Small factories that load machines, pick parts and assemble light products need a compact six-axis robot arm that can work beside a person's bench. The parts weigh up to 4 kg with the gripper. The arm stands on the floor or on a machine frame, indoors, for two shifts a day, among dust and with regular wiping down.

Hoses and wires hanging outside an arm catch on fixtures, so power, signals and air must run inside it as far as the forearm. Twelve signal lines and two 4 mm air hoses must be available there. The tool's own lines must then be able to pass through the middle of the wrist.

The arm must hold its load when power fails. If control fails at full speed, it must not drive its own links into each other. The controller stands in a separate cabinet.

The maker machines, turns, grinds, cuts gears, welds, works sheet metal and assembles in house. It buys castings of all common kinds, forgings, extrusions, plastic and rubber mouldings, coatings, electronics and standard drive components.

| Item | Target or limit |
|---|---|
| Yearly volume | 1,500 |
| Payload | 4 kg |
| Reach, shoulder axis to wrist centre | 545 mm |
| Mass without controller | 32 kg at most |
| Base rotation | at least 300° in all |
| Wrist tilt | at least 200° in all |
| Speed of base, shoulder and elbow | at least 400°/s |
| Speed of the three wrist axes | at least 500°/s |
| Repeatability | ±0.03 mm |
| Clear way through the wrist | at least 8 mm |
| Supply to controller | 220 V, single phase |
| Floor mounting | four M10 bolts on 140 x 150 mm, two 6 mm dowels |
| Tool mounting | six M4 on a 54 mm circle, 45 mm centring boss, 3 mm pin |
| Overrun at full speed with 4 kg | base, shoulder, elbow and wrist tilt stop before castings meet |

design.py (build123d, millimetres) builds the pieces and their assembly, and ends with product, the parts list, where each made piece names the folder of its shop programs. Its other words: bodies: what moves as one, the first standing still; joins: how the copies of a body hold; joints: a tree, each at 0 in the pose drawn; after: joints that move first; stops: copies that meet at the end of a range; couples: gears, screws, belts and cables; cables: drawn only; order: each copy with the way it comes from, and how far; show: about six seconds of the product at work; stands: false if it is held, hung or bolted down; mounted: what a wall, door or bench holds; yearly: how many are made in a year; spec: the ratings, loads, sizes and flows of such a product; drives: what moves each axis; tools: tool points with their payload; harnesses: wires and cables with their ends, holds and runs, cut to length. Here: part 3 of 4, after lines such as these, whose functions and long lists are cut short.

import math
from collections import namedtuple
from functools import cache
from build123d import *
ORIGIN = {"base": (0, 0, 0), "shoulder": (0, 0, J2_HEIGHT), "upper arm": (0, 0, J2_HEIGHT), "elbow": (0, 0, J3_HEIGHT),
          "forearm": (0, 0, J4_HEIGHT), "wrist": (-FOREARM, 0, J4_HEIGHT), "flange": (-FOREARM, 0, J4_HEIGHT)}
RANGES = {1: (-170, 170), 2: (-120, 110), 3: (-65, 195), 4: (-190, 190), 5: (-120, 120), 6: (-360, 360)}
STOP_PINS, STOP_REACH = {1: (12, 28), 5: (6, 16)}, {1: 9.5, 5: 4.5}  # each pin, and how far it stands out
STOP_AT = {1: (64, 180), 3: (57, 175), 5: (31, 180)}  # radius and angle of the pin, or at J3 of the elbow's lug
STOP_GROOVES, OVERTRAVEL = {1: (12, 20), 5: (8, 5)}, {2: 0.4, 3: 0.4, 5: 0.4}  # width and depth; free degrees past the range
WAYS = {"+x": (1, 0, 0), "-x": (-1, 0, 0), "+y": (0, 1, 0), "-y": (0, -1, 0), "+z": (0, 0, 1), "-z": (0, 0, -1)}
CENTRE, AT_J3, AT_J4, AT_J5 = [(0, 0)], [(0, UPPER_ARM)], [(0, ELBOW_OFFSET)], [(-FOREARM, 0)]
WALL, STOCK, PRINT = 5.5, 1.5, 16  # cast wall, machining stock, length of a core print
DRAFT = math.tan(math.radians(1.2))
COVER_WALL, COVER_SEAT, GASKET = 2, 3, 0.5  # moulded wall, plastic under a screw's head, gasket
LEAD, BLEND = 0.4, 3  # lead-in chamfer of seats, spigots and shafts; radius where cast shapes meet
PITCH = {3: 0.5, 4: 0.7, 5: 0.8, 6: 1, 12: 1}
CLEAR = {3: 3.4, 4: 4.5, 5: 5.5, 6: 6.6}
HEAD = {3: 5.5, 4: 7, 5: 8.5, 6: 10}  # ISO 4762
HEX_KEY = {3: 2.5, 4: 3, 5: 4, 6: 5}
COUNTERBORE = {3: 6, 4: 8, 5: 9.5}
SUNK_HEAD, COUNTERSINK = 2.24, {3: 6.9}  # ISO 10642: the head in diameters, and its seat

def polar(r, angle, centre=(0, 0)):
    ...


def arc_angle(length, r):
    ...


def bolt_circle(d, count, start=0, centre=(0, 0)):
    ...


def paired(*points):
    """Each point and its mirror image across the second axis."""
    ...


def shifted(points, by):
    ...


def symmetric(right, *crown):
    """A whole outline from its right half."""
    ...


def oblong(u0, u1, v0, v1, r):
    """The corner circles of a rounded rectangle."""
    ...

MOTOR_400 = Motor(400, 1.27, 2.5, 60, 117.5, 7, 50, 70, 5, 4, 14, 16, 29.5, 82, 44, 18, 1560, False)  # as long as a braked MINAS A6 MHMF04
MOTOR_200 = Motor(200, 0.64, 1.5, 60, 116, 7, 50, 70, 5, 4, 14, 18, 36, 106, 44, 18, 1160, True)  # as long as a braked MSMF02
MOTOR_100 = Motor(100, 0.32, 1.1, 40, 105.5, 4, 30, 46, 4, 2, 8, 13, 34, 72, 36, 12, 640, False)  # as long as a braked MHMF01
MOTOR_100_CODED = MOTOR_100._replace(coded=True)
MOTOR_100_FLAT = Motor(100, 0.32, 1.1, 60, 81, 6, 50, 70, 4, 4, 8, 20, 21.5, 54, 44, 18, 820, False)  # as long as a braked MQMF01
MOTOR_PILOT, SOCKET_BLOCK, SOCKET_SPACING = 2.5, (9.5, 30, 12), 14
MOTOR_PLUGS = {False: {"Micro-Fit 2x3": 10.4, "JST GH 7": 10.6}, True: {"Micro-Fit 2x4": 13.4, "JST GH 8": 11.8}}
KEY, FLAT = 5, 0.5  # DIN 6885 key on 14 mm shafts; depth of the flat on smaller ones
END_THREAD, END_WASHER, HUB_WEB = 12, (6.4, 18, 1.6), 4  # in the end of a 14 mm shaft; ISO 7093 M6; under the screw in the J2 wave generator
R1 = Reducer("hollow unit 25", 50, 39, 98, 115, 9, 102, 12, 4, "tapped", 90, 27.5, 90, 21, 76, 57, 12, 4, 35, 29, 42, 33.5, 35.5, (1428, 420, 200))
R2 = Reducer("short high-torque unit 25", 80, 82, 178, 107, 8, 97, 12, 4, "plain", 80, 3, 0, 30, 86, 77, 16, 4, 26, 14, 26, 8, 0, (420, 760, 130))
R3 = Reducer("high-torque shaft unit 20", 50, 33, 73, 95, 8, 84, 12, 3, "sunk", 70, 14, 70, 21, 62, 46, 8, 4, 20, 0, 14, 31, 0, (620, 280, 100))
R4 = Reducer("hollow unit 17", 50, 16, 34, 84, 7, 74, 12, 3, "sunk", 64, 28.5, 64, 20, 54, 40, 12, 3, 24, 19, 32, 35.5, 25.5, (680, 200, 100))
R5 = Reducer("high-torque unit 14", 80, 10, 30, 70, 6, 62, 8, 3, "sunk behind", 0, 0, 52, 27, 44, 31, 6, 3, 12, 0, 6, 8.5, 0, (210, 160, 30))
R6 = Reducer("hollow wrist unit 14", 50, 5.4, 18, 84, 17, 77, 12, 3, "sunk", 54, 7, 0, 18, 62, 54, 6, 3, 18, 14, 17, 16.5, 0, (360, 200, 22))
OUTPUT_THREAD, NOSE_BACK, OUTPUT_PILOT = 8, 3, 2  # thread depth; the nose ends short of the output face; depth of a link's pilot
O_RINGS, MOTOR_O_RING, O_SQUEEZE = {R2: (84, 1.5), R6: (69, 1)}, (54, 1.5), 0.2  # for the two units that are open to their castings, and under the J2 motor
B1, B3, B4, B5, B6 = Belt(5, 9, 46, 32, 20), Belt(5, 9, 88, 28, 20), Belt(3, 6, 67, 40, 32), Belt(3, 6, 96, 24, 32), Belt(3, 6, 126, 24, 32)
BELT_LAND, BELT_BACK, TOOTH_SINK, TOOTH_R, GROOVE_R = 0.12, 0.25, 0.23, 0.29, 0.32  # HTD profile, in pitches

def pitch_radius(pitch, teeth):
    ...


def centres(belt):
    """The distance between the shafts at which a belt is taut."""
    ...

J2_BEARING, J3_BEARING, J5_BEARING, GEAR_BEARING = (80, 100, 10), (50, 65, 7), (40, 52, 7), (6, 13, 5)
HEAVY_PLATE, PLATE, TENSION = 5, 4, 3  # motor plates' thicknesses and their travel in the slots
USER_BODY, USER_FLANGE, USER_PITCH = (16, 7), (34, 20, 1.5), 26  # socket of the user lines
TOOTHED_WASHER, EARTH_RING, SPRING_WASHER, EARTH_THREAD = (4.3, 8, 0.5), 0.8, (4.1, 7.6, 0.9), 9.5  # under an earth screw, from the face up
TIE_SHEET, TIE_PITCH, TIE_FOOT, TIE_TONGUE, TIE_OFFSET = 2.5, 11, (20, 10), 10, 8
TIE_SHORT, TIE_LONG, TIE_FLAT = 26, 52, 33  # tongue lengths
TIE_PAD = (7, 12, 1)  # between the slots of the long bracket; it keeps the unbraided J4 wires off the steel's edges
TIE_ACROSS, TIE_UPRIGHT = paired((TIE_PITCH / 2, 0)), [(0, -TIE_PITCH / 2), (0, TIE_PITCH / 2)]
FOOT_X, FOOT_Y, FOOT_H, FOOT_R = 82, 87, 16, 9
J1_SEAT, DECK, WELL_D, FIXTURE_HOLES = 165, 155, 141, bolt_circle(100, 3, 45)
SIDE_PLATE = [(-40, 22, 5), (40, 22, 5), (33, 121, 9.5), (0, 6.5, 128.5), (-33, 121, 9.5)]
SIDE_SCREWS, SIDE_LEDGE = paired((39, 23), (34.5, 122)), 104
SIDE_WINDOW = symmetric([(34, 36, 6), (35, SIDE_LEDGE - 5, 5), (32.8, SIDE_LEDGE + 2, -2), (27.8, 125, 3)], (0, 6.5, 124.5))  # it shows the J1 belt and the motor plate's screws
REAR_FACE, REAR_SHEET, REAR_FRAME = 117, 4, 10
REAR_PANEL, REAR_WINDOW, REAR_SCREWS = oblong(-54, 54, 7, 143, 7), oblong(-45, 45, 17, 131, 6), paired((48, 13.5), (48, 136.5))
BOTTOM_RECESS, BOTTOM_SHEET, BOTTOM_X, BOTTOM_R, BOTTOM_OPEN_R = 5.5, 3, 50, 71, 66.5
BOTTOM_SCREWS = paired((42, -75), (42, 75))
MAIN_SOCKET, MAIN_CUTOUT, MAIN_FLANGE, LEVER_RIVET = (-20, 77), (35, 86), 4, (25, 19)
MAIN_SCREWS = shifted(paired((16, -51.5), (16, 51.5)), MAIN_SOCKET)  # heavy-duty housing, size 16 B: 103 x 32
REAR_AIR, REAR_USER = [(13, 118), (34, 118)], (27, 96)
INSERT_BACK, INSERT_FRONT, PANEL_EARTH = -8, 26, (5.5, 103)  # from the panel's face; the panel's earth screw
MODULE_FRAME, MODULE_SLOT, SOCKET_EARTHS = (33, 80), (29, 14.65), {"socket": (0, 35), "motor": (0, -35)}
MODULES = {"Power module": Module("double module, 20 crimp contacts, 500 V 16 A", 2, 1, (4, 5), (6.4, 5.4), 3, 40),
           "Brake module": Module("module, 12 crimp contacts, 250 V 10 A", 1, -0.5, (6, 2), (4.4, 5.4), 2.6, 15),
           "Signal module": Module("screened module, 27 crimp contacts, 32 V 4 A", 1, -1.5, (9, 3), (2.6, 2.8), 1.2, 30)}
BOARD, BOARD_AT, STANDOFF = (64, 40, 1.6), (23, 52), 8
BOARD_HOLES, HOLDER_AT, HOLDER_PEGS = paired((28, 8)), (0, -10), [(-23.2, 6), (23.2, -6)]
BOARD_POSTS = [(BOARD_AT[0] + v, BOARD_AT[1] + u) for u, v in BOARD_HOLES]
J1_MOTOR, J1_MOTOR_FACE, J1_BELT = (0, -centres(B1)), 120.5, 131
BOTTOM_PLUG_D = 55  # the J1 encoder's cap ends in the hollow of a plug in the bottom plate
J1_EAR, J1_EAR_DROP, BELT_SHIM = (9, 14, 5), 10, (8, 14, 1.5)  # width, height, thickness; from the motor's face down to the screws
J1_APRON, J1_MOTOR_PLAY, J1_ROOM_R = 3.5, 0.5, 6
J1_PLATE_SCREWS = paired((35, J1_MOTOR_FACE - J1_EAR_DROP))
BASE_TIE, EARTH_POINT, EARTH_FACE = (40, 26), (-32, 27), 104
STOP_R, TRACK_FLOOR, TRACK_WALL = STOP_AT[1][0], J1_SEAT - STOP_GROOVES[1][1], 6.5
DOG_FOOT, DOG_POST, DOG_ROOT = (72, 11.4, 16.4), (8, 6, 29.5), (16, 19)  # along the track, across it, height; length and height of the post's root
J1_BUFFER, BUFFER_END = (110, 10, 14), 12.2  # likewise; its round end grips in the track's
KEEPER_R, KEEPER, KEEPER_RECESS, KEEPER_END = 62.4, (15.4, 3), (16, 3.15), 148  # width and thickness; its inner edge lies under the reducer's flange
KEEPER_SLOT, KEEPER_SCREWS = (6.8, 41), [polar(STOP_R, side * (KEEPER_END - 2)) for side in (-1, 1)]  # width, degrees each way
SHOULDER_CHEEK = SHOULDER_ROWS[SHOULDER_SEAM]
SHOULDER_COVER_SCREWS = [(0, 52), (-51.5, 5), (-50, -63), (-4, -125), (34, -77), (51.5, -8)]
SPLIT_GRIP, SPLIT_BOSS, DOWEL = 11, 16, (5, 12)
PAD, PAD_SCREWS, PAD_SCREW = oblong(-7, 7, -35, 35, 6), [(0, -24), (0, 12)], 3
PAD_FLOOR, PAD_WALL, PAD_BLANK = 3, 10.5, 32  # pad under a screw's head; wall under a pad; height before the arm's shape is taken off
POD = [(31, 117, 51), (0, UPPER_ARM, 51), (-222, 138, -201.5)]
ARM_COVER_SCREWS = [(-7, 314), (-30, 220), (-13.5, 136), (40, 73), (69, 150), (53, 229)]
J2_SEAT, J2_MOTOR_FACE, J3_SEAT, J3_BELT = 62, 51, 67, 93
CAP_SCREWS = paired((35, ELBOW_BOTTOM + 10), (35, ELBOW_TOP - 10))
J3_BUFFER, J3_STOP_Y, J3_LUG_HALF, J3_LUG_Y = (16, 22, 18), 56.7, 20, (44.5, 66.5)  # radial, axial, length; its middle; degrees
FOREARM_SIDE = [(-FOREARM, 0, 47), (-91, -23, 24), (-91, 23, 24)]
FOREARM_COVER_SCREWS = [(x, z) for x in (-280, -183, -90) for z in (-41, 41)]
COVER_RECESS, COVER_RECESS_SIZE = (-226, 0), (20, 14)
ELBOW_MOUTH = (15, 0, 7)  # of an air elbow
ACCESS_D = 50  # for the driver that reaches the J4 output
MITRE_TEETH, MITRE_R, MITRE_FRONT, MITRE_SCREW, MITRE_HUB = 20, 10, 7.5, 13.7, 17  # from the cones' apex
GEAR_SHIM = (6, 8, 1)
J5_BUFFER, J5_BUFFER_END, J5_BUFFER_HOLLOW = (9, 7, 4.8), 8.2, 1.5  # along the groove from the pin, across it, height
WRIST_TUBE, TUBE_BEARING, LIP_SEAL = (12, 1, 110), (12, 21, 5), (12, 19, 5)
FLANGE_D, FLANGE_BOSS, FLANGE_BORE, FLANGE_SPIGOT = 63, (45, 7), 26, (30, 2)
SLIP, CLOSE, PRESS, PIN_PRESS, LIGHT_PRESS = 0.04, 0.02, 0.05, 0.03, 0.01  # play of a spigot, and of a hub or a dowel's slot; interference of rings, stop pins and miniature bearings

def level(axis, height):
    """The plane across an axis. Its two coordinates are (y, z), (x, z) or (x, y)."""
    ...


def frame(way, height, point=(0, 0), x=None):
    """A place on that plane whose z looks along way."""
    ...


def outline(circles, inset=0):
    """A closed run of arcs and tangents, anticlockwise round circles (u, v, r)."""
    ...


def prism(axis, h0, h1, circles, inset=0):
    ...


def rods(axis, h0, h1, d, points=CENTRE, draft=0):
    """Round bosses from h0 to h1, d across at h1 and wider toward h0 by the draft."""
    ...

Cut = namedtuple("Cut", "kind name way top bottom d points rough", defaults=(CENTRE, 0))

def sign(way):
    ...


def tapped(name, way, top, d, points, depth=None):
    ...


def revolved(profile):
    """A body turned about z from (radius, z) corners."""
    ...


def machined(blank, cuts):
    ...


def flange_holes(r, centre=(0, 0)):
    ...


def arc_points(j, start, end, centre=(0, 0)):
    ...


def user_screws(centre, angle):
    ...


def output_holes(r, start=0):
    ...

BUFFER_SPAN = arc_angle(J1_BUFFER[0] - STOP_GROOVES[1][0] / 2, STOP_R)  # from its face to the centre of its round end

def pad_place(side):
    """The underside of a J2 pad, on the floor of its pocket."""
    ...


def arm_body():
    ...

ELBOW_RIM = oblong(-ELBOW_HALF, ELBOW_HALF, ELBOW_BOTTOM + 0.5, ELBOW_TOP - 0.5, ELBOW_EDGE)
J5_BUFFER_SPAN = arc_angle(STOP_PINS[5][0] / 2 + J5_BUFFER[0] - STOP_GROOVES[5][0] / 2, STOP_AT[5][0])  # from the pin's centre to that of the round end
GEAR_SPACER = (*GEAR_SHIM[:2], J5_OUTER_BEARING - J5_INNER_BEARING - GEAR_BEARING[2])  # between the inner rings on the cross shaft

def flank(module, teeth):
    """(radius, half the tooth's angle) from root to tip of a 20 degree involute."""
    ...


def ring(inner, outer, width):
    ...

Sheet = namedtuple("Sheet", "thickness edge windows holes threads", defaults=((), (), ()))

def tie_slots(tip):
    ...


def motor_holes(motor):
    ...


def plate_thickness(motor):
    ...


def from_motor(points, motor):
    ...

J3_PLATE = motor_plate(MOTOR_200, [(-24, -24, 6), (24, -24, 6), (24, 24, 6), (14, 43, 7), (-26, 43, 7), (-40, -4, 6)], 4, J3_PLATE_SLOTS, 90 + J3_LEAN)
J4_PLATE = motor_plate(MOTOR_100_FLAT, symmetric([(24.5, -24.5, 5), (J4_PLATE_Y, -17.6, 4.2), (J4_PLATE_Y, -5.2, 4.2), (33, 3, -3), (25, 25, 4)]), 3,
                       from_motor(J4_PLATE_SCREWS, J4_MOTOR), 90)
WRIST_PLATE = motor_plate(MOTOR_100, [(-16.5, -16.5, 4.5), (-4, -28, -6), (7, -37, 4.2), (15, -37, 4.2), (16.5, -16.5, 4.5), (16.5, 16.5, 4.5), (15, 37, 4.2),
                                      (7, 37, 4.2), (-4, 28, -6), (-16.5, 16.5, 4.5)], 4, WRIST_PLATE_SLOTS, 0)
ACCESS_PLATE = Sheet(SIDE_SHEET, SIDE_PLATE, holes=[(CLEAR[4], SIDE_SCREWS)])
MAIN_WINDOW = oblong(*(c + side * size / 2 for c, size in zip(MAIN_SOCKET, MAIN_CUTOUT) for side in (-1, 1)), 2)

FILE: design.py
REAR_PLATE = Sheet(REAR_SHEET, REAR_PANEL, [MAIN_WINDOW], [(CLEAR[4], REAR_SCREWS), (USER_BODY[0] + 0.5, [REAR_USER])],
                   [(3, BOARD_POSTS + user_screws(REAR_USER, 0)), (4, [*MAIN_SCREWS, PANEL_EARTH]), (12, REAR_AIR)])
BOTTOM_PLATE = Sheet(BOTTOM_SHEET, symmetric([(BOTTOM_X - 4, 4 - FOOT_Y, 3), (BOTTOM_X + 2, -52, -3), (0, 0, BOTTOM_R - 1), (BOTTOM_X + 2, 52, -3), (BOTTOM_X - 4, FOOT_Y - 4, 3)]),
                     holes=[(CLEAR[4], BOTTOM_SCREWS), (BOTTOM_PLUG_D, [J1_MOTOR])], threads=[(3, shifted(TIE_ACROSS, BASE_TIE))])
TIE_PLATE = Sheet(TIE_SHEET, symmetric([(8, -3, 2), (8, 3, 2), (7, 7.5, -2), (3, TIE_FLAT - 2, 2)]), tie_slots(TIE_FLAT), [(CLEAR[3], TIE_ACROSS)])


def flat_face(sheet):
    with BuildSketch() as flat:
        add(Face(outline(sheet.edge), [outline(window) for window in sheet.windows]))
        for d, points in sheet.holes:
            with Locations(*points):
                Circle(d / 2, mode=Mode.SUBTRACT)
    return flat.face()


def plate(sheet):
    with BuildPart() as piece:
        extrude(flat_face(sheet), sheet.thickness, dir=(0, 0, 1))
        for d, points in sheet.threads:
            with Locations(*points):
                Hole(d / 2)
    return piece.part


# The J1 motor plate alone is no sheet but a steel casting, drawn about the motor's face.
WAX_STOCK, J1_PLATE_HALF, J1_PLATE_MOUTH = 0.5, 29.5, 38
J1_ROOM, J1_EAR_BACK = MOTOR_400.frame / 2 + J1_MOTOR_PLAY, J1_EAR[2] - MOTOR_400.frame / 2
J1_APRON_FRONT, J1_EARS = -J1_ROOM - J1_APRON, shifted(J1_PLATE_SCREWS, (0, -J1_MOTOR_FACE))
J1_EAR_TOP, J1_EAR_BOTTOM = (side * J1_EAR[1] / 2 - J1_EAR_DROP for side in (1, -1))
J1_FACE_PATH = [(i * (J1_ROOM - J1_ROOM_R), k * (J1_ROOM - J1_ROOM_R)) for i, k in ((-1, 1.5), (-1, -1), (-1, -1), (1, -1), (1, -1), (1, 1.5))]
J1_PLATE_CUTS = [
    Cut("bore", "motor face", "-z", -WAX_STOCK, 0, MOTOR_400.pilot + 6, rough=MOTOR_400.pilot),
    Cut("slot", "rim of the motor face", "-z", -WAX_STOCK, 0, 2 * J1_ROOM_R, J1_FACE_PATH),
    Cut("slot", "backs of the ears", "-z", J1_EAR_BOTTOM, J1_EAR_TOP + 0.5, 2 * J1_ROOM_R, [(side * x, J1_EAR_BACK + J1_ROOM_R) for side in (-1, 1) for x in (20, 48)]),
    tapped("motor screws", "-z", 0, MOTOR_400.screw, motor_holes(MOTOR_400), HEAVY_PLATE + 2),
    Cut("spot", "screw heads", "-y", J1_APRON_FRONT, J1_EAR_BACK - J1_EAR[2], HEAD[4] + 0.5, J1_EARS),
    Cut("drill", "screw holes", "-y", J1_EAR_BACK - J1_EAR[2], J1_EAR_BACK + 0.5, CLEAR[4], J1_EARS)]


def j1_motor_room():
    return prism("z", J1_EAR_BOTTOM - 1, -WAX_STOCK, oblong(-J1_ROOM, J1_ROOM, -J1_ROOM, J1_ROOM + J1_ROOM_R, J1_ROOM_R))


def j1_plate_casting():
    with BuildPart() as casting:
        with BuildSketch(Plane.XY.offset(HEAVY_PLATE)):
            add(Face(outline(oblong(-J1_PLATE_HALF, J1_PLATE_HALF, J1_APRON_FRONT, J1_PLATE_HALF, 1))))
            Circle((MOTOR_400.pilot + J1_MOTOR_PLAY) / 2, mode=Mode.SUBTRACT)
            Rectangle(J1_PLATE_MOUTH, J1_ROOM, align=(Align.CENTER, Align.MIN), mode=Mode.SUBTRACT)  # open toward the driven pulley
        extrude(amount=J1_EAR_BOTTOM - HEAVY_PLATE)
        with BuildSketch(level("y", J1_APRON_FRONT)), Locations((0, -J1_EAR_DROP)):
            RectangleRounded(math.dist(*J1_EARS) + J1_EAR[0], J1_EAR[1], J1_EAR[0] / 2)
        extrude(amount=J1_APRON_FRONT - J1_EAR_BACK - WAX_STOCK)
        add(j1_motor_room(), mode=Mode.SUBTRACT)
    return casting.part


def make_j1_motor_plate():
    return machined(j1_plate_casting(), J1_PLATE_CUTS)


def make_j3_motor_plate():
    return plate(J3_PLATE)


def make_j4_motor_plate():
    return plate(J4_PLATE)


def make_wrist_motor_plate():
    return plate(WRIST_PLATE)


def make_access_plate():
    return plate(ACCESS_PLATE)


def make_rear_panel():
    return plate(REAR_PLATE)


def make_bottom_plate():
    return plate(BOTTOM_PLATE)


def make_tie_plate():
    return plate(TIE_PLATE)


def sector(r0, r1, start, end):
    """A part of a ring about the origin, between two angles."""
    with BuildSketch() as part:
        with BuildLine():
            inner, outer = (CenterArc((0, 0), r, start, end - start) for r in (r0, r1))
            Line(inner @ 0, outer @ 0)
            Line(inner @ 1, outer @ 1)
        make_face()
    return part.face()

def make_j1_stop_dog():
    """Slides in the base's greased track between two buffers, so that their length costs no range."""
    (length, width, height), (post, across, top), (root, root_top) = DOG_FOOT, DOG_POST, DOG_ROOT
    half = arc_angle(length / 2, STOP_R)
    with BuildPart() as dog:
        extrude(sector(STOP_R - width / 2, STOP_R + width / 2, -half, half), height, dir=(0, 0, 1))
        fillet(dog.edges(), 1)
        with BuildSketch(Plane.YZ.offset(STOP_R)) as side:
            flank_side = [(root / 2, height), (post / 2, root_top), (post / 2, top)]
            Polygon(*flank_side, *[(-u, v) for u, v in flank_side[::-1]], align=None)
            fillet(side.vertices().group_by(Axis.Y)[1], 4)
        extrude(amount=across / 2, both=True)
    return dog.part


def make_j1_stop_keeper():
    with BuildPart() as keeper:
        with BuildSketch():
            SlotArc(Edge.make_three_point_arc(*[polar(KEEPER_R, k * KEEPER_END) for k in (-1, 0, 1)]), KEEPER[0])
            SlotArc(Edge.make_three_point_arc(*arc_points(1, -KEEPER_SLOT[1], KEEPER_SLOT[1])), KEEPER_SLOT[0], mode=Mode.SUBTRACT)
        extrude(amount=KEEPER[1])
        with Locations(*[(*p, KEEPER[1]) for p in KEEPER_SCREWS]):  # the stop pin sweeps over these screws
            CounterSinkHole(CLEAR[3] / 2, COUNTERSINK[3] / 2, counter_sink_angle=90)
    return keeper.part


def make_j1_buffer():
    _, width, height = J1_BUFFER
    with BuildPart() as buffer:
        with BuildSketch():
            add(sector(STOP_R - width / 2, STOP_R + width / 2, 0, BUFFER_SPAN))
            with Locations(polar(STOP_R, BUFFER_SPAN)):
                Circle(BUFFER_END / 2)
        extrude(amount=height)
    return buffer.part


def make_j3_buffer():
    with BuildPart() as buffer:
        with BuildSketch():
            RectangleRounded(*J3_BUFFER[:2], 1.5)
        extrude(amount=J3_BUFFER[2], taper=1)
        add(rods("z", J3_BUFFER[2], PAD_FLOOR, COUNTERBORE[3], draft=DRAFT), mode=Mode.SUBTRACT)
        add(rods("z", PAD_FLOOR, 0, CLEAR[3], draft=DRAFT), mode=Mode.SUBTRACT)
    return buffer.part


def make_j5_buffer():
    (_, width, height), r, pin = J5_BUFFER, STOP_AT[5][0], STOP_PINS[5][0] / 2
    with BuildPart() as buffer:
        with BuildSketch():
            add(sector(r - width / 2, r + width / 2, arc_angle(pin - J5_BUFFER_HOLLOW, r), J5_BUFFER_SPAN))
            with Locations(polar(r, J5_BUFFER_SPAN)):
                Circle(J5_BUFFER_END / 2)
            with Locations((r, 0)):
                Circle(pin, mode=Mode.SUBTRACT)
        extrude(amount=height)
    return buffer.part


def stop_pad(side):
    """Its top has the shape of the upper arm that lands on it."""
    angle = RANGES[2][side > 0] + side * OVERTRAVEL[2]
    with BuildPart() as pad:
        with BuildSketch():
            add(Face(outline(PAD)))
        extrude(amount=PAD_BLANK, taper=1)
        add(pad_place(side).inverse() * Rot(0, angle, 0) * arm_body(), mode=Mode.SUBTRACT)
        add(rods("z", PAD_BLANK, PAD_FLOOR, COUNTERBORE[PAD_SCREW], PAD_SCREWS, DRAFT), mode=Mode.SUBTRACT)
        add(rods("z", PAD_FLOOR, 0, CLEAR[PAD_SCREW], PAD_SCREWS, DRAFT), mode=Mode.SUBTRACT)
    return pad.part


def make_j2_front_pad():
    return stop_pad(-1)


def make_j2_rear_pad():
    return stop_pad(1)


def tie_bracket(height):
    t = TIE_SHEET
    with BuildPart() as bracket:
        with BuildSketch():
            RectangleRounded(*TIE_FOOT, 2)
            with Locations(*TIE_ACROSS):
                Circle(CLEAR[3] / 2, mode=Mode.SUBTRACT)
        extrude(amount=t)
        with BuildSketch(Plane.YZ) as tongue:
            Polygon((TIE_FOOT[1] / 2, 0), (TIE_OFFSET + t, 0), (TIE_OFFSET + t, height), (TIE_OFFSET, height), (TIE_OFFSET, t), (TIE_FOOT[1] / 2, t), align=None)
            fillet(tongue.vertices().sort_by_distance((TIE_OFFSET + t, 0))[0], 2 * t)
            fillet(tongue.vertices().sort_by_distance((TIE_OFFSET, t))[0], t)
        extrude(amount=TIE_TONGUE / 2, both=True)
        add([prism("y", TIE_OFFSET, TIE_OFFSET + t, slot) for slot in tie_slots(height)], mode=Mode.SUBTRACT)
    return bracket.part


def make_tie_bracket():
    return tie_bracket(TIE_SHORT)


def make_long_tie_bracket():
    return tie_bracket(TIE_LONG)


def gasket(edge, screws, m, window=None):
    # At its free thickness; the screws squeeze it by about a fifth
    with BuildPart() as piece:
        with BuildSketch():
            add(Face(outline(edge), [outline(window) if window else outline(edge, 4)]))
            with Locations(*screws):
                Circle(CLEAR[m] / 2 + 3.2)
                Circle(CLEAR[m] / 2, mode=Mode.SUBTRACT)
        extrude(amount=GASKET)
    return piece.part


def make_shoulder_gasket():
    return gasket(SHOULDER_CHEEK, SHOULDER_COVER_SCREWS, 4)


def make_arm_gasket():
    return gasket(POD, ARM_COVER_SCREWS, 4)


def make_forearm_gasket():
    with BuildPart() as piece:
        add(gasket(FOREARM_SIDE, FOREARM_COVER_SCREWS, 3))
        with BuildSketch(), Locations(COVER_RECESS):  # a bar under the middle screw
            Rectangle(10, 2 * FOREARM_SIDE[0][2] - 4)
            Circle(CLEAR[3] / 2, mode=Mode.SUBTRACT)
        extrude(amount=GASKET)
    return piece.part


def make_elbow_gasket():
    return gasket(ELBOW_RIM, CAP_SCREWS, 3)


def make_access_gasket():
    return gasket(SIDE_PLATE, SIDE_SCREWS, 4, SIDE_WINDOW)


def make_panel_gasket():
    return gasket(REAR_PANEL, REAR_SCREWS, 4, REAR_WINDOW)


def make_battery_board():
    with BuildPart() as board:
        with BuildSketch():
            Rectangle(*BOARD[:2])
            with Locations(*BOARD_HOLES):
                Circle(1.6, mode=Mode.SUBTRACT)
            with Locations(*shifted(HOLDER_PEGS, HOLDER_AT)):
                Circle(1.3, mode=Mode.SUBTRACT)
        extrude(amount=BOARD[2])
    return board.part


# ================================================================ Bought pieces
UP = (Align.CENTER, Align.CENTER, Align.MIN)
DOWN = (Align.CENTER, Align.CENTER, Align.MAX)
J2_SHAFT_END = J2_MOTOR_FACE + MOTOR_400.reach - J2_SEAT


def thread(d, start, end, male=False):
    return {"male": male, "d": d, "pitch": PITCH[d], "from": list(start), "to": list(end)}


def threads(d, points, z0, z1):
    return [thread(d, (*p, z0), (*p, z1)) for p in points]


def make_screw(kind, d, length):
    r, tip = d / 2, 0.12 * d
    head = {"ISO4762": [(HEAD[d] / 2, 0), (HEAD[d] / 2, 0.9 * d), (0.45 * HEAD[d], d), (0, d)],
            "ISO7380": [(0.95 * d, 0), (0.95 * d, 0.08 * d), (0.86 * d, 0.22 * d), (0.4 * d, 0.55 * d), (0, 0.55 * d)], "ISO4026": [(0, 0)],
            "ISO10642": [(SUNK_HEAD * r, 0), (0, 0)]}[kind]
    neck = (1 - SUNK_HEAD) * r if kind == "ISO10642" else 0
    with BuildPart() as screw:
        add(revolved([(0, -length), (r - tip, -length), (r, tip - length), (r, neck), *head]))
        with BuildSketch(Plane.XY.offset(head[-1][1])):
            RegularPolygon({"ISO4762": HEX_KEY[d], "ISO4026": r}.get(kind, HEX_KEY[d] - 0.5) / 2, 6, major_radius=False)
        extrude(amount=-0.45 * d, mode=Mode.SUBTRACT)
    return screw.part


def make_toothed_washer():
    bore, od, thickness = TOOTHED_WASHER
    with BuildPart() as washer:
        add(ring(bore, od, thickness))
        with PolarLocations(od / 2, 9):
            Box(2, 0.6, thickness, align=UP, mode=Mode.SUBTRACT)
    return washer.part


def make_spring_washer():
    bore, od, thickness = SPRING_WASHER
    with BuildPart() as washer:
        add(ring(bore, od, thickness))
        with Locations((od / 2, 0)):
            Box(bore, 0.4, thickness, align=UP, mode=Mode.SUBTRACT)
    return washer.part


def make_belt_shim():
    width, length, thickness = BELT_SHIM
    with BuildPart() as shim:
        with BuildSketch(), Locations((0, width / 2)):
            RectangleRounded(width, length, 1, align=(Align.CENTER, Align.MAX))
            SlotCenterToCenter(width, 4.2, rotation=90, mode=Mode.SUBTRACT)
        extrude(amount=thickness)
    return shim.part


def make_dowel(d, length):
    with BuildPart() as pin:
        Cylinder(d / 2, length, align=UP)
        chamfer(pin.edges().filter_by(GeomType.CIRCLE), LEAD)
    return pin.part


def motor_socket(motor, side):
    """The mouth of the power (side 1) or encoder (side -1) socket; both open toward the motor's rear, where a hand reaches them."""
    return Vector(motor.frame / 2 + SOCKET_BLOCK[0] / 2, side * SOCKET_SPACING / 2, -motor.sockets)


def motor_section(motor, z0, z1):
    """A length of the square case, with the flutes that lead to its screws."""
    with BuildPart() as case:
        with BuildSketch(Plane.XY.offset(z0)):
            RectangleRounded(motor.frame, motor.frame, motor.frame / 10)
            with PolarLocations(motor.pcd / 2 + 5, 4, 45):
                SlotCenterToCenter(10, HEAD[motor.screw] + 1.5, mode=Mode.SUBTRACT)
            Circle(motor.shaft / 2 + 0.05, mode=Mode.SUBTRACT)
        extrude(amount=z1 - z0)
    return case.part


def make_motor_stator(motor):
    back = motor.cap_length + motor.brake - motor.length
    with BuildPart() as case:
        with BuildSketch():
            RectangleRounded(motor.frame, motor.frame, motor.frame / 10)
        extrude(amount=-motor.flange)
        with Locations(*motor_holes(motor)):
            Hole(CLEAR[motor.screw] / 2)
        Cylinder(motor.pilot / 2, MOTOR_PILOT, align=UP)
        chamfer(case.edges().sort_by(Axis.Z)[-1], 0.3)
        Hole(motor.shaft / 2 + 0.05)
        add(motor_section(motor, back, -motor.flange))
        add(rods("z", back, -9, motor.frame / 2 + 1), mode=Mode.SUBTRACT)
    return case.part


def make_motor_brake(motor):
    back = motor.cap_length - motor.length
    with BuildPart() as brake:
        add(motor_section(motor, back, back + motor.brake))
        add(rods("z", back + 13.8, back + 17.2, 0.7 * motor.frame + 1), mode=Mode.SUBTRACT)  # room of the friction disc
        with Locations(motor_socket(motor, 0)):
            Box(*SOCKET_BLOCK, align=UP)
        power, encoder = MOTOR_PLUGS[motor.coded].values()
        for side, pocket in ((1, (7.4, power, 6.5)), (-1, (4.8, encoder, 3.5))):
            with Locations(motor_socket(motor, side)):
                Box(*pocket, align=UP, mode=Mode.SUBTRACT)
    return brake.part


def make_motor_encoder(motor):
    back = motor.cap_length - motor.length
    with BuildPart() as encoder:
        add(rods("z", -motor.length, back, motor.cap))
        chamfer(encoder.edges().sort_by(Axis.Z)[0], 2)
        add(rods("z", back - 6, back, motor.shaft + 0.1), mode=Mode.SUBTRACT)
    return encoder.part


def key_room(d, z0, z1, play=0):
    """A parallel key on the +y side of a shaft, or with play its keyway."""
    return Solid.make_box(KEY, KEY + play, z1 - z0, Plane((-KEY / 2, d / 2 - 3, z0)))


def flat_room(d, z0, z1):
    return Solid.make_box(2, d, z1 - z0, Plane((d / 2 - FLAT, -d / 2, z0)))


def make_motor_rotor(motor):
    with BuildPart() as shaft:
        back = motor.cap_length - motor.length
        add(rods("z", back - 5, motor.reach, motor.shaft))
        add(rods("z", back + motor.brake + 2, -11, motor.frame / 2))  # magnet drum
        add(rods("z", back + 14, back + 17, 0.7 * motor.frame))  # friction disc
        chamfer(shaft.edges().sort_by(Axis.Z)[-1], LEAD)
        if motor.shaft == 14:
            add(key_room(motor.shaft, 5, motor.reach - 1))
            add(rods("z", motor.reach - END_THREAD, motor.reach, 5), mode=Mode.SUBTRACT)
        else:
            add(flat_room(motor.shaft, 5, motor.reach), mode=Mode.SUBTRACT)
    return shaft.part


def flange_grip(r):
    return {"sunk": r.ft - 3, "sunk behind": r.ft - 3}.get(r.fixing, r.ft)


def make_reducer_housing(r):
    with BuildPart() as case:
        Cylinder(r.od / 2, r.ft, align=UP)
        if r.body:
            Cylinder(r.body / 2, r.depth, align=DOWN)
        if r.nose:
            Cylinder(r.nose / 2, r.outz - NOSE_BACK, align=UP)
        rims = case.edges().filter_by(GeomType.CIRCLE).sort_by(Axis.Z)
        chamfer([rims[0], rims[-1]], 0.5)
        with Locations(*flange_holes(r)):
            Hole((r.m if r.fixing == "tapped" else CLEAR[r.m]) / 2)
            if r.fixing.startswith("sunk"):
                with Locations((0, 0, r.ft * (r.fixing == "sunk"))):
                    Cylinder(2.9, 6, mode=Mode.SUBTRACT)
        with Locations((0, 0, 2)):  # the output turns in here on its crossed rollers
            Cylinder(r.outd / 2 + 0.45, r.outz, align=UP, mode=Mode.SUBTRACT)
        Hole(r.shaft / 2 + 0.45)
        if r in O_RINGS:
            bore, cord = O_RINGS[r]
            add(ring(bore - 0.2, bore + 2.7 * cord, (1 - O_SQUEEZE) * cord), mode=Mode.SUBTRACT)
    return case.part


def make_reducer_output(r):
    with BuildPart() as disc:
        with Locations((0, 0, 2.3)):
            Cylinder(r.outd / 2, r.outz - 2.3, align=UP)
        chamfer(disc.edges().filter_by(GeomType.CIRCLE), 0.5)
        with Locations(*[(*p, r.outz) for p in output_holes(r)]):
            Hole(r.om / 2, OUTPUT_THREAD)
        Hole(r.shaft / 2 + 0.45, r.outz + 1 if "hollow" in r.kind else r.outz - 2.5)
        if r is R6:
            with Locations((0, 0, r.outz)):
                Hole(FLANGE_SPIGOT[0] / 2, FLANGE_SPIGOT[1] + 0.3)
    return disc.part


def make_reducer_input(r):
    shoulder = J3_SEAT - J3_BELT + pulley_half(B3) if r is R3 else -r.depth - 0.5 - 2.5 * (r is R6)
    with BuildPart() as shaft:
        with Locations((0, 0, shoulder)):
            Cylinder(r.shaft / 2, r.outz - 3 - shoulder, align=UP)
            Cylinder(r.ind / 2, r.end + shoulder, align=DOWN)
        chamfer(shaft.edges().sort_by(Axis.Z)[0], 0.3)
        if "hollow" in r.kind:
            Hole(r.bore / 2)
        if r.ipcd:
            with Locations(*[(*p, -r.end) for p in bolt_circle(r.ipcd, 6)]):
                Hole(1.5, 5)
        if r is R2:  # slips over shaft and key; a screw draws its web onto the shaft's end
            Hole(CLEAR[5] / 2)
            add([*rods("z", -r.end, J2_SHAFT_END, r.bore + CLOSE), *rods("z", J2_SHAFT_END + HUB_WEB, r.outz, r.bore)], mode=Mode.SUBTRACT)
            add(key_room(r.bore, -r.end, J2_SHAFT_END, 0.3), mode=Mode.SUBTRACT)
        if r is R3:
            add(key_room(r.ind, 1 - r.end, shoulder))
            add(rods("z", -r.end, END_THREAD - r.end, 6), mode=Mode.SUBTRACT)
        if r is R5:
            add(flat_room(r.ind, -r.end, -1.5), mode=Mode.SUBTRACT)
    return shaft.part


def pulley_recess(belt):
    return (belt.width + 1) / 2


def pulley_half(belt):
    return belt.width / 2 + 1


def make_pulley(belt, teeth, bore, on, open_side):
    """About its middle plane: for a shaft, or bored to be screwed on a reducer's hollow one. A driven pulley has no flange on the side from which the belt slides on."""
    p, face = belt.pitch, belt.width + 0.6
    r = pitch_radius(p, teeth)
    with BuildPart() as pulley:
        with BuildSketch():
            Circle(r - BELT_LAND * p)
            with PolarLocations(r - TOOTH_SINK * p, teeth):
                Circle(GROOVE_R * p, mode=Mode.SUBTRACT)
        extrude(amount=face / 2, both=True)
        for side in (-1, 1):
            with Locations((0, 0, side * (face / 2 + 0.35))):
                Cylinder(r - 0.6 * p if side == open_side else r + 1.6, 0.7)
        Hole(bore / 2)
        if on:
            with Locations((0, 0, belt.width / 2 + 1)):
                Hole(on.ind / 2, pulley_recess(belt))
            with Locations(*bolt_circle(on.ipcd, 6)):
                Hole(1.6)
        elif belt is not B3:
            add(rods("x", 0, r + 2, 4 if bore == 14 else 3), mode=Mode.SUBTRACT)
        if bore == 14:
            add(key_room(bore, -10, 10, 0.3), mode=Mode.SUBTRACT)
    return pulley.part


def make_belt(belt):
    """The driven pulley turns about the origin, the motor's lies along +x."""
    p, c = belt.pitch, centres(belt)
    r1, r2 = pitch_radius(p, belt.driven), pitch_radius(p, belt.driver)
    wheels = [(0, 0, r1), (c, 0, r2)]
    line = outline(wheels)
    first = -r1 * (math.pi / 2 + math.asin((r1 - r2) / c)) / line.length
    with BuildPart() as loop:
        with BuildSketch():
            add(Face(outline(wheels, -BELT_BACK * p), [outline(wheels, BELT_LAND * p)]))
            along = [(first + k / belt.teeth) % 1 for k in range(belt.teeth)]
            with Locations(*[line @ s + Vector(0, 0, TOOTH_SINK * p).cross(line % s) for s in along]):
                Circle(TOOTH_R * p)
        extrude(amount=belt.width / 2, both=True)
    return loop.part


def make_bearing_ring(sizes, outer):
    bore, od, width = sizes
    middle = (bore + od) / 2
    with BuildPart() as race:
        add(ring(middle + 0.1, od, width) if outer else ring(bore, middle - 0.1, width))
        chamfer(race.edges().filter_by(GeomType.CIRCLE), 0.2)
    return race.part


def make_mitre_gear():
    """About z, with the cone's apex at the origin."""
    module, cone = 2 * MITRE_R / MITRE_TEETH, math.sqrt(0.5)
    side = [polar(r, a) for r, a in flank(module, MITRE_TEETH / cone)]
    side = [(side[0][0] - 0.3, side[0][1]), *side]
    heel = [Vector(u * cone, v, 2 * MITRE_R - u * cone) for u, v in [*[(u, -v) for u, v in side], *side[::-1]]]
    root, toe = MITRE_R - 1.25 * module * cone, 0.7
    tooth = Solid.make_loft([Wire.make_polygon([p * k for p in heel]) for k in (toe + 0.005, 0.995)], True)
    with BuildPart() as gear:
        with BuildSketch(Plane.XZ):
            Polygon((3, 8.4), (toe * root - 0.8, 8.4), (toe * root, toe * (2 * MITRE_R - root)), (root, 2 * MITRE_R - root), (root - 0.8, 11.7), (7, 11.7),
                    (7, MITRE_HUB), (3, MITRE_HUB), align=None)
        revolve(axis=Axis.Z)
        with PolarLocations(0, MITRE_TEETH, 90 / MITRE_TEETH):
            add(tooth)
        add(rods("x", 0, 8, 3, [(0, MITRE_SCREW)]), mode=Mode.SUBTRACT)
    return gear.part


def make_o_ring(bore, cord):
    with BuildPart() as seal:
        Torus((bore + cord) / 2, cord / 2)
    return seal.part


def make_lip_seal():
    shaft, od, width = LIP_SEAL
    with BuildPart() as seal:
        add(revolved([(shaft / 2, 1), (shaft / 2 + 1.2, 1), (shaft / 2 + 2, width - 1.5), (od / 2 - 1.5, width - 1.5), (od / 2 - 1.5, 0), (od / 2, 0),
                      (od / 2, width), (shaft / 2 + 0.8, width), (shaft / 2, 2.5)]))
    return seal.part


def make_hole_plug(d, wall):
    r = d / 2
    with BuildPart() as plug:
        add(revolved([(0, 0), (r - 1.5, 0), (r - 1.2, -wall - 2), (r - 0.5, -wall - 2), (r + 0.4, -wall - 0.1), (r, -wall - 0.1), (r, 0), (r + 2, 0), (r + 1.5, 1.2), (0, 1.2)]))
    return plug.part


def hexagon(across, z0, z1):
    return Solid.extrude(Face(Wire.make_polygon([(*p, z0) for p in bolt_circle(across / math.cos(math.pi / 6), 6)])), (0, 0, z1 - z0))


def make_air_fitting():
    with BuildPart() as fitting:
        add(revolved([(1, -4), (2.5, -4), (2.5, 0), (4.9, 0), (4.9, 11.5), (3.2, 11.5), (3.2, 12.5), (4.6, 12.5), (4.6, 14), (2, 14), (2, 3), (1, 3)]))
        add(hexagon(10, 0, 3))
        Hole(1)
    return fitting.part


def make_air_elbow():
    with BuildPart() as elbow:
        Cylinder(2.5, 4, align=DOWN)
        Cylinder(4.5, 12, align=UP)
        add(rods("x", 0, ELBOW_MOUTH[0], 8.2, [(0, ELBOW_MOUTH[2])]))
        add(rods("z", -4, 8, 2), mode=Mode.SUBTRACT)
        add(rods("x", 0, ELBOW_MOUTH[0], 4, [(0, ELBOW_MOUTH[2])]), mode=Mode.SUBTRACT)
    return elbow.part


def make_air_union():
    with BuildPart() as union:
        Cylinder(6, 12, align=DOWN)
        Cylinder(4.8, 13, align=UP)
        add(hexagon(14, 0, 5))
        Hole(2)
    return union.part


def make_user_socket():
    with BuildPart() as socket:
        with BuildSketch():
            SlotOverall(*USER_FLANGE[:2])
            with Locations(*user_screws((0, 0), 0)):
                Circle(CLEAR[3] / 2, mode=Mode.SUBTRACT)
        extrude(amount=USER_FLANGE[2])
        add(rods("z", -USER_BODY[1], 3, USER_BODY[0]))
        add(rods("z", -1.5, 3, 10), mode=Mode.SUBTRACT)
        with Locations((0, 0, -USER_BODY[1])):  # header for the harness's plug
            Box(14, 5.2, 4.7, align=UP, mode=Mode.SUBTRACT)
    return socket.part


def make_main_socket():
    with BuildPart() as housing:
        with BuildSketch():
            RectangleRounded(43, 113, 4)
        extrude(amount=MAIN_FLANGE)
        with BuildSketch():
            RectangleRounded(41, 93, 5)
        extrude(amount=28)
        with Locations(*from_motor(MAIN_SCREWS, MAIN_SOCKET)):
            Hole(CLEAR[4] / 2)
        with Locations((0, 0, 28)):
            Box(36, 87, 6, align=DOWN, mode=Mode.SUBTRACT)
        with Locations((0, 0, INSERT_BACK)):  # the frame of the modules
            Box(*MODULE_FRAME, INSERT_FRONT - INSERT_BACK, align=UP)
        for side in (-1, 1):  # the levers' rivets and their heads
            add(rods("x", 0, side * 24, 5, paired(LEVER_RIVET)) + rods("x", side * 23.7, side * 25, 6, paired(LEVER_RIVET), 1))
        with Locations((0, 0, INSERT_BACK)):
            Box(MODULE_SLOT[0], sum(module.slots for module in MODULES.values()) * MODULE_SLOT[1], INSERT_FRONT - INSERT_BACK, align=UP, mode=Mode.SUBTRACT)
        add(rods("z", INSERT_BACK, INSERT_BACK + 9, 4, SOCKET_EARTHS.values()), mode=Mode.SUBTRACT)
    return housing.part


def make_module(module):
    with BuildPart() as insert:
        with Locations((0, 0, INSERT_FRONT)):
            Box(MODULE_SLOT[0], module.slots * MODULE_SLOT[1], INSERT_FRONT - INSERT_BACK, align=DOWN)
            with GridLocations(*module.pitch, *module.grid):
                Hole(module.socket / 2, 4)
    return insert.part


def make_socket_lever():
    with BuildPart() as lever:
        with BuildSketch(Plane.YZ.offset(21), Plane.YZ.offset(-23.5)) as cheek:
            Polygon((19, 13), (30, 11), (52, 24), (56, 6), (64, 6), (64, 28), (52, 38), (38, 48), (19, 49), (18, 40), (25, 41), (28, 35), (25, 29), (19, 27), align=None)
            fillet(cheek.vertices(), 1.5)
            with Locations(LEVER_RIVET):
                Circle(2.5, mode=Mode.SUBTRACT)
        extrude(amount=2.5)
        add(prism("x", -22, 22, oblong(58, 63.5, 6.5, 27.5, 1.5)))
        add(prism("x", -19, 19, oblong(61, 70, 9, 31, 2)))  # grip
    return lever.part


def make_tie_pad():
    with BuildPart() as pad:
        with BuildSketch():
            RectangleRounded(*TIE_PAD[:2], 1)
        extrude(amount=TIE_PAD[2])
    return pad.part


def make_standoff():
    with BuildPart() as post:
        add(hexagon(5.5, 0, STANDOFF))
        Cylinder(1.5, REAR_SHEET, align=DOWN)
        with Locations((0, 0, STANDOFF)):
            Hole(1.5, 6)
    return post.part


def make_cell():
    with BuildPart() as cell:
        Cylinder(7.25, 49.5, align=UP)
        Cylinder(2.5, 50.5, align=UP)
    return cell.part


def make_cell_holder():
    with BuildPart() as holder:
        Box(57, 17, 11.5, align=UP)
        add(rods("x", -25.25, 25.25, 14.5, [(0, 9)]), mode=Mode.SUBTRACT)
    return holder.part


# ================================================================ The list of pieces
WHITE, WHITE_PLASTIC = "#f2f2f0 paint", "#f2f2f0 plastic"
PIECES, MAKERS = {}, {}


def made(material, finish, *names):
    for name in names:
        folder = name.lower().replace(" ", "_")
        PIECES[name], MAKERS[name] = {"folder": folder, "material": material, "finish": finish}, (globals()["make_" + folder],)


def bought(name, sold_as, maker, **more):
    PIECES[name], MAKERS[name] = {"bought": sold_as, **more}, maker


def motor_part(motor, part):
    return f"Motor {motor.watts} W {'coded ' * (motor is MOTOR_100_CODED)}{'flat ' * (motor is MOTOR_100_FLAT)}{part}"


# The castings are solution treated and aged to T6 before milling.
made("aluminium A356", WHITE, "Base", "Shoulder", "Shoulder side", "Upper arm", "Upper arm side", "Elbow housing", "Forearm", "Wrist body")
made("PC-ABS", WHITE_PLASTIC, "Shoulder cover", "Arm cover left", "Arm cover right", "Forearm cover", "Elbow cap")
made("rubber NBR", "grey rubber", "Shoulder gasket", "Arm gasket", "Forearm gasket", "Elbow gasket", "Access gasket", "Panel gasket")
made("aluminium 6061-T6", "polished aluminium", "J1 ring", "J4 cable sleeve")
made("aluminium 5052-H32", "#a9a9a9 paint", "Access plate", "Bottom plate")
made("mild steel S235", "dark grey paint", "Rear panel")
made("cast steel", "zinc steel", "J1 motor plate")
made("mild steel S235", "zinc steel", "J3 motor plate", "J4 motor plate", "Wrist motor plate")
made("structural steel S355", "zinc steel", "Tie plate", "Tie bracket", "Long tie bracket", "J1 stop keeper")
made("steel C45", "blackened steel", "J2 journal", "J3 journal", "J5 journal", "Bearing sleeve", "Tool flange")
made("alloy steel 42CrMo4", "steel", "Cross shaft", "Pinion shaft", "J6 gear wheel")
made("stainless steel 304", "stainless steel", "Wrist tube")
made("acetal (POM)", "white plastic", "J1 cable sleeve", "J4 mouth ring", "J2 liner", "J3 liner")
made("alloy steel 42CrMo4", "blackened steel", "J1 stop dog")

BUFFER_SHORE, PAD_SHORE = 65, 55  # Shore D
made(f"polyurethane rubber {BUFFER_SHORE} Shore D", "grey rubber", "J1 buffer", "J5 buffer")
made(f"polyurethane rubber {PAD_SHORE} Shore D", "grey rubber", "J2 rear pad")
made(f"polyurethane rubber {BUFFER_SHORE} Shore D", "white rubber", "J3 buffer")
made(f"polyurethane rubber {PAD_SHORE} Shore D", "white rubber", "J2 front pad")
made("FR4", "green", "Battery board")

MOTORS = {1: MOTOR_400, 2: MOTOR_400, 3: MOTOR_200, 4: MOTOR_100_FLAT, 5: MOTOR_100_CODED, 6: MOTOR_100}
REDUCERS = {1: R1, 2: R2, 3: R3, 4: R4, 5: R5, 6: R6}
BELTS = {1: B1, 3: B3, 4: B4, 5: B5, 6: B6}
for m in (MOTOR_400, MOTOR_200, MOTOR_100, MOTOR_100_CODED, MOTOR_100_FLAT):
    label = f"AC servo motor {m.watts} W 200 V {m.amps} A, {m.torque} N m, 6500 rpm, {m.frame} frame, with oil seal, 24 V spring brake and 23-bit absolute encoder"
    label += ", {} long with these; shaft cut to {}; for plugs {} and {}".format(m.length, m.reach, *MOTOR_PLUGS[m.coded])
    bought(motor_part(m, "stator"), label, (make_motor_stator, m), material="aluminium", finish="black paint", grams=0.5 * m.grams)
    bought(motor_part(m, "brake"), label, (make_motor_brake, m), material="steel", finish="dark grey paint", grams=0.25 * m.grams)
    bought(motor_part(m, "encoder"), label, (make_motor_encoder, m), material="PBT", finish="black plastic", grams=0.03 * m.grams)
    bought(motor_part(m, "rotor"), label, (make_motor_rotor, m), material="steel", finish="bright steel", grams=0.22 * m.grams,
           threads=threads(5, CENTRE, m.reach, m.reach - END_THREAD) if m.shaft == 14 else [])
for j, r in REDUCERS.items():
    label = f"strain wave reducer, {r.kind}, {r.ratio} to 1, {r.rated} N m, with crossed roller bearing"
    bought(f"J{j} reducer housing", label, (make_reducer_housing, r), material="alloy steel", finish="blackened steel" if j in (4, 6) else "grey steel",
           grams=r.grams[0], threads=threads(r.m, flange_holes(r), 0, r.ft) if r.fixing == "tapped" else [])
    bought(f"J{j} reducer output", label, (make_reducer_output, r), material="bearing steel", finish="bright steel", grams=r.grams[1],
           threads=threads(r.om, output_holes(r), r.outz, r.outz - OUTPUT_THREAD))
    bought(f"J{j} wave generator", label, (make_reducer_input, r), material="alloy steel", finish="bright steel", grams=r.grams[2],
           threads=threads(3, bolt_circle(r.ipcd, 6), -r.end, 5 - r.end) if r.ipcd else threads(6, CENTRE, -r.end, END_THREAD - r.end) if r is R3 else [])
for name, belt, teeth, bore, on, open_side in (("J1 pulley", B1, B1.driven, R1.bore, R1, -1), ("J3 pulley", B3, B3.driven, R3.ind, None, -1),
                                               ("J4 pulley", B4, B4.driven, R4.bore, R4, -1), ("Wrist pulley", B5, B5.driven, R5.ind, None, -1),
                                               ("Large motor pulley", B1, B1.driver, MOTOR_400.shaft, None, 0), ("Small motor pulley", B4, B4.driver, MOTOR_100.shaft, None, 0)):
    bought(name, f"timing pulley HTD {belt.pitch}M, {teeth} teeth, {belt.width} mm belt, bore {bore}, {'one flange' if open_side else 'two flanges'}",
           (make_pulley, belt, teeth, bore, on, open_side), material="aluminium 6061", finish="aluminium",
           threads=[] if on or belt is B3 else [thread(4 if bore == 14 else 3, (bore / 2, 0, 0), (pitch_radius(belt.pitch, teeth) - 2, 0, 0))])
for j, b in BELTS.items():
    bought(f"J{j} belt", f"timing belt round-tooth {b.pitch} mm, {b.width} wide, endless, {b.pitch * b.teeth} long, {b.teeth} teeth", (make_belt, b),
           material="rubber", finish="black rubber")
for name, sizes, grams in (("J2 bearing", J2_BEARING, 150), ("J3 bearing", J3_BEARING, 50), ("J5 bearing", J5_BEARING, 32), ("Gear bearing", GEAR_BEARING, 2.7),
                           ("Tube bearing", TUBE_BEARING, 6)):
    label = {GEAR_BEARING: "miniature ball bearing {} x {} x {}, sealed, C4 clearance", TUBE_BEARING: "ball bearing 6801, {} x {} x {}, C3 clearance"}.get(
        sizes, "thin section bearing {} x {} x {}, radial, sealed, C4 clearance").format(*sizes)
    for outer in (True, False):
        bought(f"{name} {'outer' if outer else 'inner'} ring", label, (make_bearing_ring, sizes, outer), material="bearing steel", finish="ground steel", grams=grams / 2)
bought("Mitre gear", "straight bevel mitre gear, module 1, 20 teeth, hardened, bore 6", (make_mitre_gear,), material="alloy steel", finish="blackened steel",
       threads=[thread(3, (3, 0, MITRE_SCREW), (7, 0, MITRE_SCREW))])
bought("Dowel", "hardened dowel pin ISO 8734, {} x {}, 60 HRC".format(*DOWEL), (make_dowel, *DOWEL), material="bearing steel 100Cr6", finish="ground steel")
for j, sizes in STOP_PINS.items():
    bought(f"J{j} stop pin", "hardened dowel pin ISO 8734, {} x {}, 60 HRC".format(*sizes), (make_dowel, *sizes), material="bearing steel 100Cr6", finish="ground steel")
for name, sizes in (("J2 O ring", O_RINGS[R2]), ("J6 O ring", O_RINGS[R6]), ("Motor O ring", MOTOR_O_RING)):
    bought(name, "ORING {}x{}".format(*sizes), (make_o_ring, *sizes), material="rubber NBR", finish="black rubber")
bought("End washer", "large washer ISO 7093, {} x {} x {}".format(*END_WASHER), (ring, *END_WASHER), material="steel", finish="zinc steel")
bought("Toothed washer", "serrated lock washer DIN 6798 A, M4", (make_toothed_washer,), material="spring steel", finish="zinc steel")
bought("Spring washer", "spring lock washer DIN 127 B, M4", (make_spring_washer,), material="spring steel", finish="zinc steel")
bought("Gear shim", "pack of shim washers {} x {}, {} thick, in steps of 0.05".format(*GEAR_SHIM), (ring, *GEAR_SHIM), material="spring steel", finish="bright steel")
bought("Gear spacer", "ground spacer ring {} x {} x {}".format(*GEAR_SPACER), (ring, *GEAR_SPACER), material="steel", finish="bright steel")
bought("Belt shim", "pack of slotted shims for M4, {} x {}, {} thick, in steps of 0.02".format(*BELT_SHIM), (make_belt_shim,), material="stainless steel", finish="stainless steel")
bought("Tie pad", "self-adhesive rubber pad {} x {} x {}".format(*TIE_PAD), (make_tie_pad,), material="rubber NBR", finish="black rubber")
bought("Lip seal", "shaft seal {} x {} x {}, NBR".format(*LIP_SEAL), (make_lip_seal,), material="rubber NBR", finish="black rubber", grams=4)
bought("Hole plug", "snap-in hole plug 50", (make_hole_plug, ACCESS_D, WALL), material="LDPE", finish=WHITE_PLASTIC, grams=4)
bought("Bottom plug", f"snap-in hole plug {BOTTOM_PLUG_D}", (make_hole_plug, BOTTOM_PLUG_D, BOTTOM_SHEET), material="LDPE", finish="grey plastic", grams=4)
bought("Air fitting", "push-in fitting M5, 4 mm tube", (make_air_fitting,), material="brass", finish="nickel", grams=6, threads=[thread(5, (0, 0, 0), (0, 0, -4), True)])
bought("Air elbow", "swivel elbow fitting M5, 4 mm tube", (make_air_elbow,), material="brass", finish="nickel", grams=5, threads=[thread(5, (0, 0, 0), (0, 0, -4), True)])
bought("Air union", "push-in bulkhead union M12x1, 4 mm tube", (make_air_union,), material="brass", finish="nickel", grams=14, threads=[thread(12, (0, 0, 0), (0, 0, -12), True)])
bought("User socket", "sealed push-pull flange socket, 12 contacts, 30 V 1 A, with a JST PHD header behind", (make_user_socket,), material="brass", finish="nickel", grams=14)
label = "heavy-duty modular bulkhead socket 16 B with two levers and an earthed frame; " + "; ".join(module.sold_as for module in MODULES.values())
bought("Main socket", label, (make_main_socket,), material="aluminium", finish="#7d8382 paint", grams=190,
       threads=threads(4, SOCKET_EARTHS.values(), INSERT_BACK, INSERT_BACK + 9))
for name, module in MODULES.items():
    bought(name, label, (make_module, module), material="PC", finish="grey plastic", grams=module.grams)
bought("Socket lever", label, (make_socket_lever,), material="steel", finish="zinc steel", grams=35)
bought("Standoff", "hexagon standoff M3 x 8, male and female", (make_standoff,), material="brass", finish="nickel", grams=2,
       threads=[thread(3, (0, 0, 0), (0, 0, -REAR_SHEET), True), thread(3, (0, 0, STANDOFF), (0, 0, STANDOFF - 6))])
bought("Cell holder", "battery holder 1 x AA with solder pins", (make_cell_holder,), material="PP", finish="black plastic", grams=5)
bought("Backup cell", "lithium primary cell ER14505, AA, 3.6 V 2400 mAh", (make_cell,), material="steel", finish="#5a3f9a plastic", grams=18)

# ================================================================ Copies, in the order of assembly
PLACES, BODIES, JOINS, AT, EARTHS = {}, {"base": []}, [], {}, {}


def put(name, link, place=Location(), body=None):
    """Places a copy in a link's coordinates, and gives its name."""
    PLACES.setdefault(name, []).append(Pos(ORIGIN[link]) * place)
    copy = f"{name}-{len(PLACES[name])}"
    BODIES.setdefault(body or link, []).append(copy)
    AT[copy] = PLACES[name][-1]
    return copy


def step(way, travel, *copies):
    return {"put": list(copies), "from": list(WAYS.get(way, way)), "travel": travel}


def round_corner(straight, travel, *then):
    return {"put": straight["put"], "path": [[v * travel for v in straight["from"]], *then]}


def first(*copies):
    return {"put": list(copies)}


def group(name, way, travel, *steps):
    return [{"group": name, "steps": list(steps)}, step(way, travel, "@" + name)]


def screw_name(d, length, kind):
    """Cap screws are class 12.9. All but those of covers and earth wires are set with thread locker, which also seals the open holes."""
    name = f"{dict(ISO4762='Screw', ISO7380='Button screw', ISO4026='Set screw', ISO10642='Countersunk screw')[kind]} M{d}x{length}"
    bought(name, f"{kind} M{d}x{length}", (make_screw, kind, d, length), finish="nickel" if length == 2 * d + 2 or kind == "ISO7380" else "black steel")
    return name


def heading(place, local=(0, 0, 1)):
    return tuple(round(v, 6) for v in (place * Pos(local)).position - place.position)


def screws_on(place, link, d, length, points, kind="ISO4762", body=None):
    return step(heading(place), length + 8, *[put(screw_name(d, length, kind), link, place * Pos(*p), body) for p in points])


def screws(link, way, seat, d, length, points, kind="ISO4762"):
    return step(way, length + 8, *[put(screw_name(d, length, kind), link, frame(way, seat, p)) for p in points])


def set_screw(place, link, body, shaft, z=0):
    d, length, start = (4, 5, shaft / 2) if shaft == 14 else (3, 4, shaft / 2 - FLAT)
    return screws_on(place * Pos(start + length, 0, z) * Rot(0, 90, 0), link, d, length, CENTRE, "ISO4026", body)


def dowels(link, way, start, points, into, name="Dowel"):
    pins = [put(name, link, frame(way, start, p)) for p in points]
    JOINS.extend([pin, into, "press"] for pin in pins)
    return step(way, 3 * DOWEL[1], *pins)


def bearing(name, link, place, outer_body, inner_body, seat):
    rings = put(f"{name} outer ring", link, place, outer_body), put(f"{name} inner ring", link, place, inner_body)
    JOINS.append([rings[0], seat, "press"])
    return rings


def reducer(j, link, other, place, shaft=None, turn=0):
    return (put(f"J{j} reducer housing", link, place), put(f"J{j} reducer output", link, place * Rot(0, 0, turn), other),
            put(f"J{j} wave generator", link, shaft or place, f"J{j} input"))


def o_ring(name, link, place, sizes):
    """In a groove that begins at place."""
    return put(name, link, place * Pos(0, 0, (1 - O_SQUEEZE) * sizes[1] / 2))


def buffer_on(place):
    return step(heading(place), 20, put("J3 buffer", "upper arm", place)), screws_on(place * Pos(0, 0, PAD_FLOOR), "upper arm", 3, 10, CENTRE) | {"travel": 30}


def pad_on(name, side):
    place = pad_place(side)
    return step(heading(place), 20, put(name, "shoulder", place)), screws_on(place * Pos(0, 0, PAD_FLOOR), "shoulder", PAD_SCREW, 10, PAD_SCREWS) | {"travel": PAD_BLANK + 5}


def user_socket(link, place):
    return step(heading(place), 15, put("User socket", link, place)), screws_on(place * Pos(0, 0, USER_FLANGE[2]), link, 3, 6, user_screws((0, 0), 0), "ISO7380")


def earth_screw(name, link, way, seat, point, length=10):
    """The toothed washer bites into the bare face and the wire's ring, and the spring washer keeps the screw tight as they settle."""
    ring_top = seat + sign(way) * (TOOTHED_WASHER[2] + EARTH_RING)
    washers = [step(way, 10, put(washer, link, frame(way, height, point))) for washer, height in (("Toothed washer", seat), ("Spring washer", ring_top))]
    fixing = screws(link, way, ring_top + sign(way) * SPRING_WASHER[2], 4, length, [point])
    EARTHS[name] = fixing["put"][0]
    return *washers, fixing


def hollow_pulley(j, link, shaft):
    """The pulley on the end of a reducer's hollow input shaft, and its screws."""
    r, belt, body = REDUCERS[j], BELTS[j], f"J{j} input"
    place = shaft * Pos(0, 0, pulley_recess(belt) - r.end - belt.width / 2 - 1)
    back = place * Pos(0, 0, -belt.width / 2 - 1) * Rot(180, 0, 0)
    return step(heading(back), 20, put(f"J{j} pulley", link, place, body)), screws_on(back, link, 3, 10 if j == 1 else 8, bolt_circle(r.ipcd, 6), body=body)


STATOR, BRAKE, ROTOR, DRIVER, DRIVEN = {}, {}, {}, {}, {1: "J1 pulley-1", 4: "J4 pulley-1"}


def motor_unit(j, link, case, shaft, body):
    STATOR[j], BRAKE[j], encoder = [put(motor_part(MOTORS[j], part), link, case) for part in ("stator", "brake", "encoder")]
    ROTOR[j] = put(motor_part(MOTORS[j], "rotor"), link, shaft, body)
    return step(heading(case, (0, 0, -1)), 140, STATOR[j], BRAKE[j], encoder, ROTOR[j])


def belt_motor(j, link, plate_name, plate_place, case, shaft, reach, belt_place):
    """A motor with its plate and pulley, and the belt hung over that, reach from its flange.
    As the motor goes in, the slack belt slides onto the driven pulley's open side; the plate is then pulled tight by a force gauge, at J1 shimmed, and screwed down."""
    m, body = MOTORS[j], f"J{j} motor"
    DRIVER[j] = put("Large motor pulley" if m.shaft == 14 else "Small motor pulley", link, shaft * Pos(0, 0, reach), body)
    heads = [put(screw_name(m.screw, (m.flange + plate_thickness(m)) // 2 * 2, "ISO4762"), link, case * Pos(*p, -m.flange) * Rot(180, 0, 0)) for p in motor_holes(m)]
    return [first(put(plate_name, link, plate_place)), motor_unit(j, link, case, shaft, body), step(heading(case, (0, 0, -1)), 130, *heads),
            step(heading(case), 25, DRIVER[j]), set_screw(shaft, link, body, m.shaft, reach), {"put": [put(f"J{j} belt", link, belt_place)], "in_place": "wound"}]


def tie(name, link, place, length=8, flipped=False):
    seat = place * (Rot(0, 180, 0) if flipped else Pos(0, 0, TIE_SHEET))
    return step(heading(seat), 60, put(name, link, place)), screws_on(seat, link, 3, length, TIE_ACROSS)


def cover(name, gasket_name, link, side, seam, m, points, place=None):
    way = "+y" if side > 0 else "-y"
    return [step(way, 30, put(gasket_name, link, frame("-y", side * seam + GASKET * (side > 0)))),
            step(way, 30, put(name, link, place or frame(way, side * (seam + GASKET)))),
            screws(link, way, side * (seam + GASKET + COVER_SEAT), m, 2 * m + 2, points)]


# J1
J1_PLACE, J1_CASE = frame("+z", J1_SEAT), frame("+z", J1_MOTOR_FACE, J1_MOTOR)
J1_SHAFT = frame("+z", J1_SEAT, x="-y")
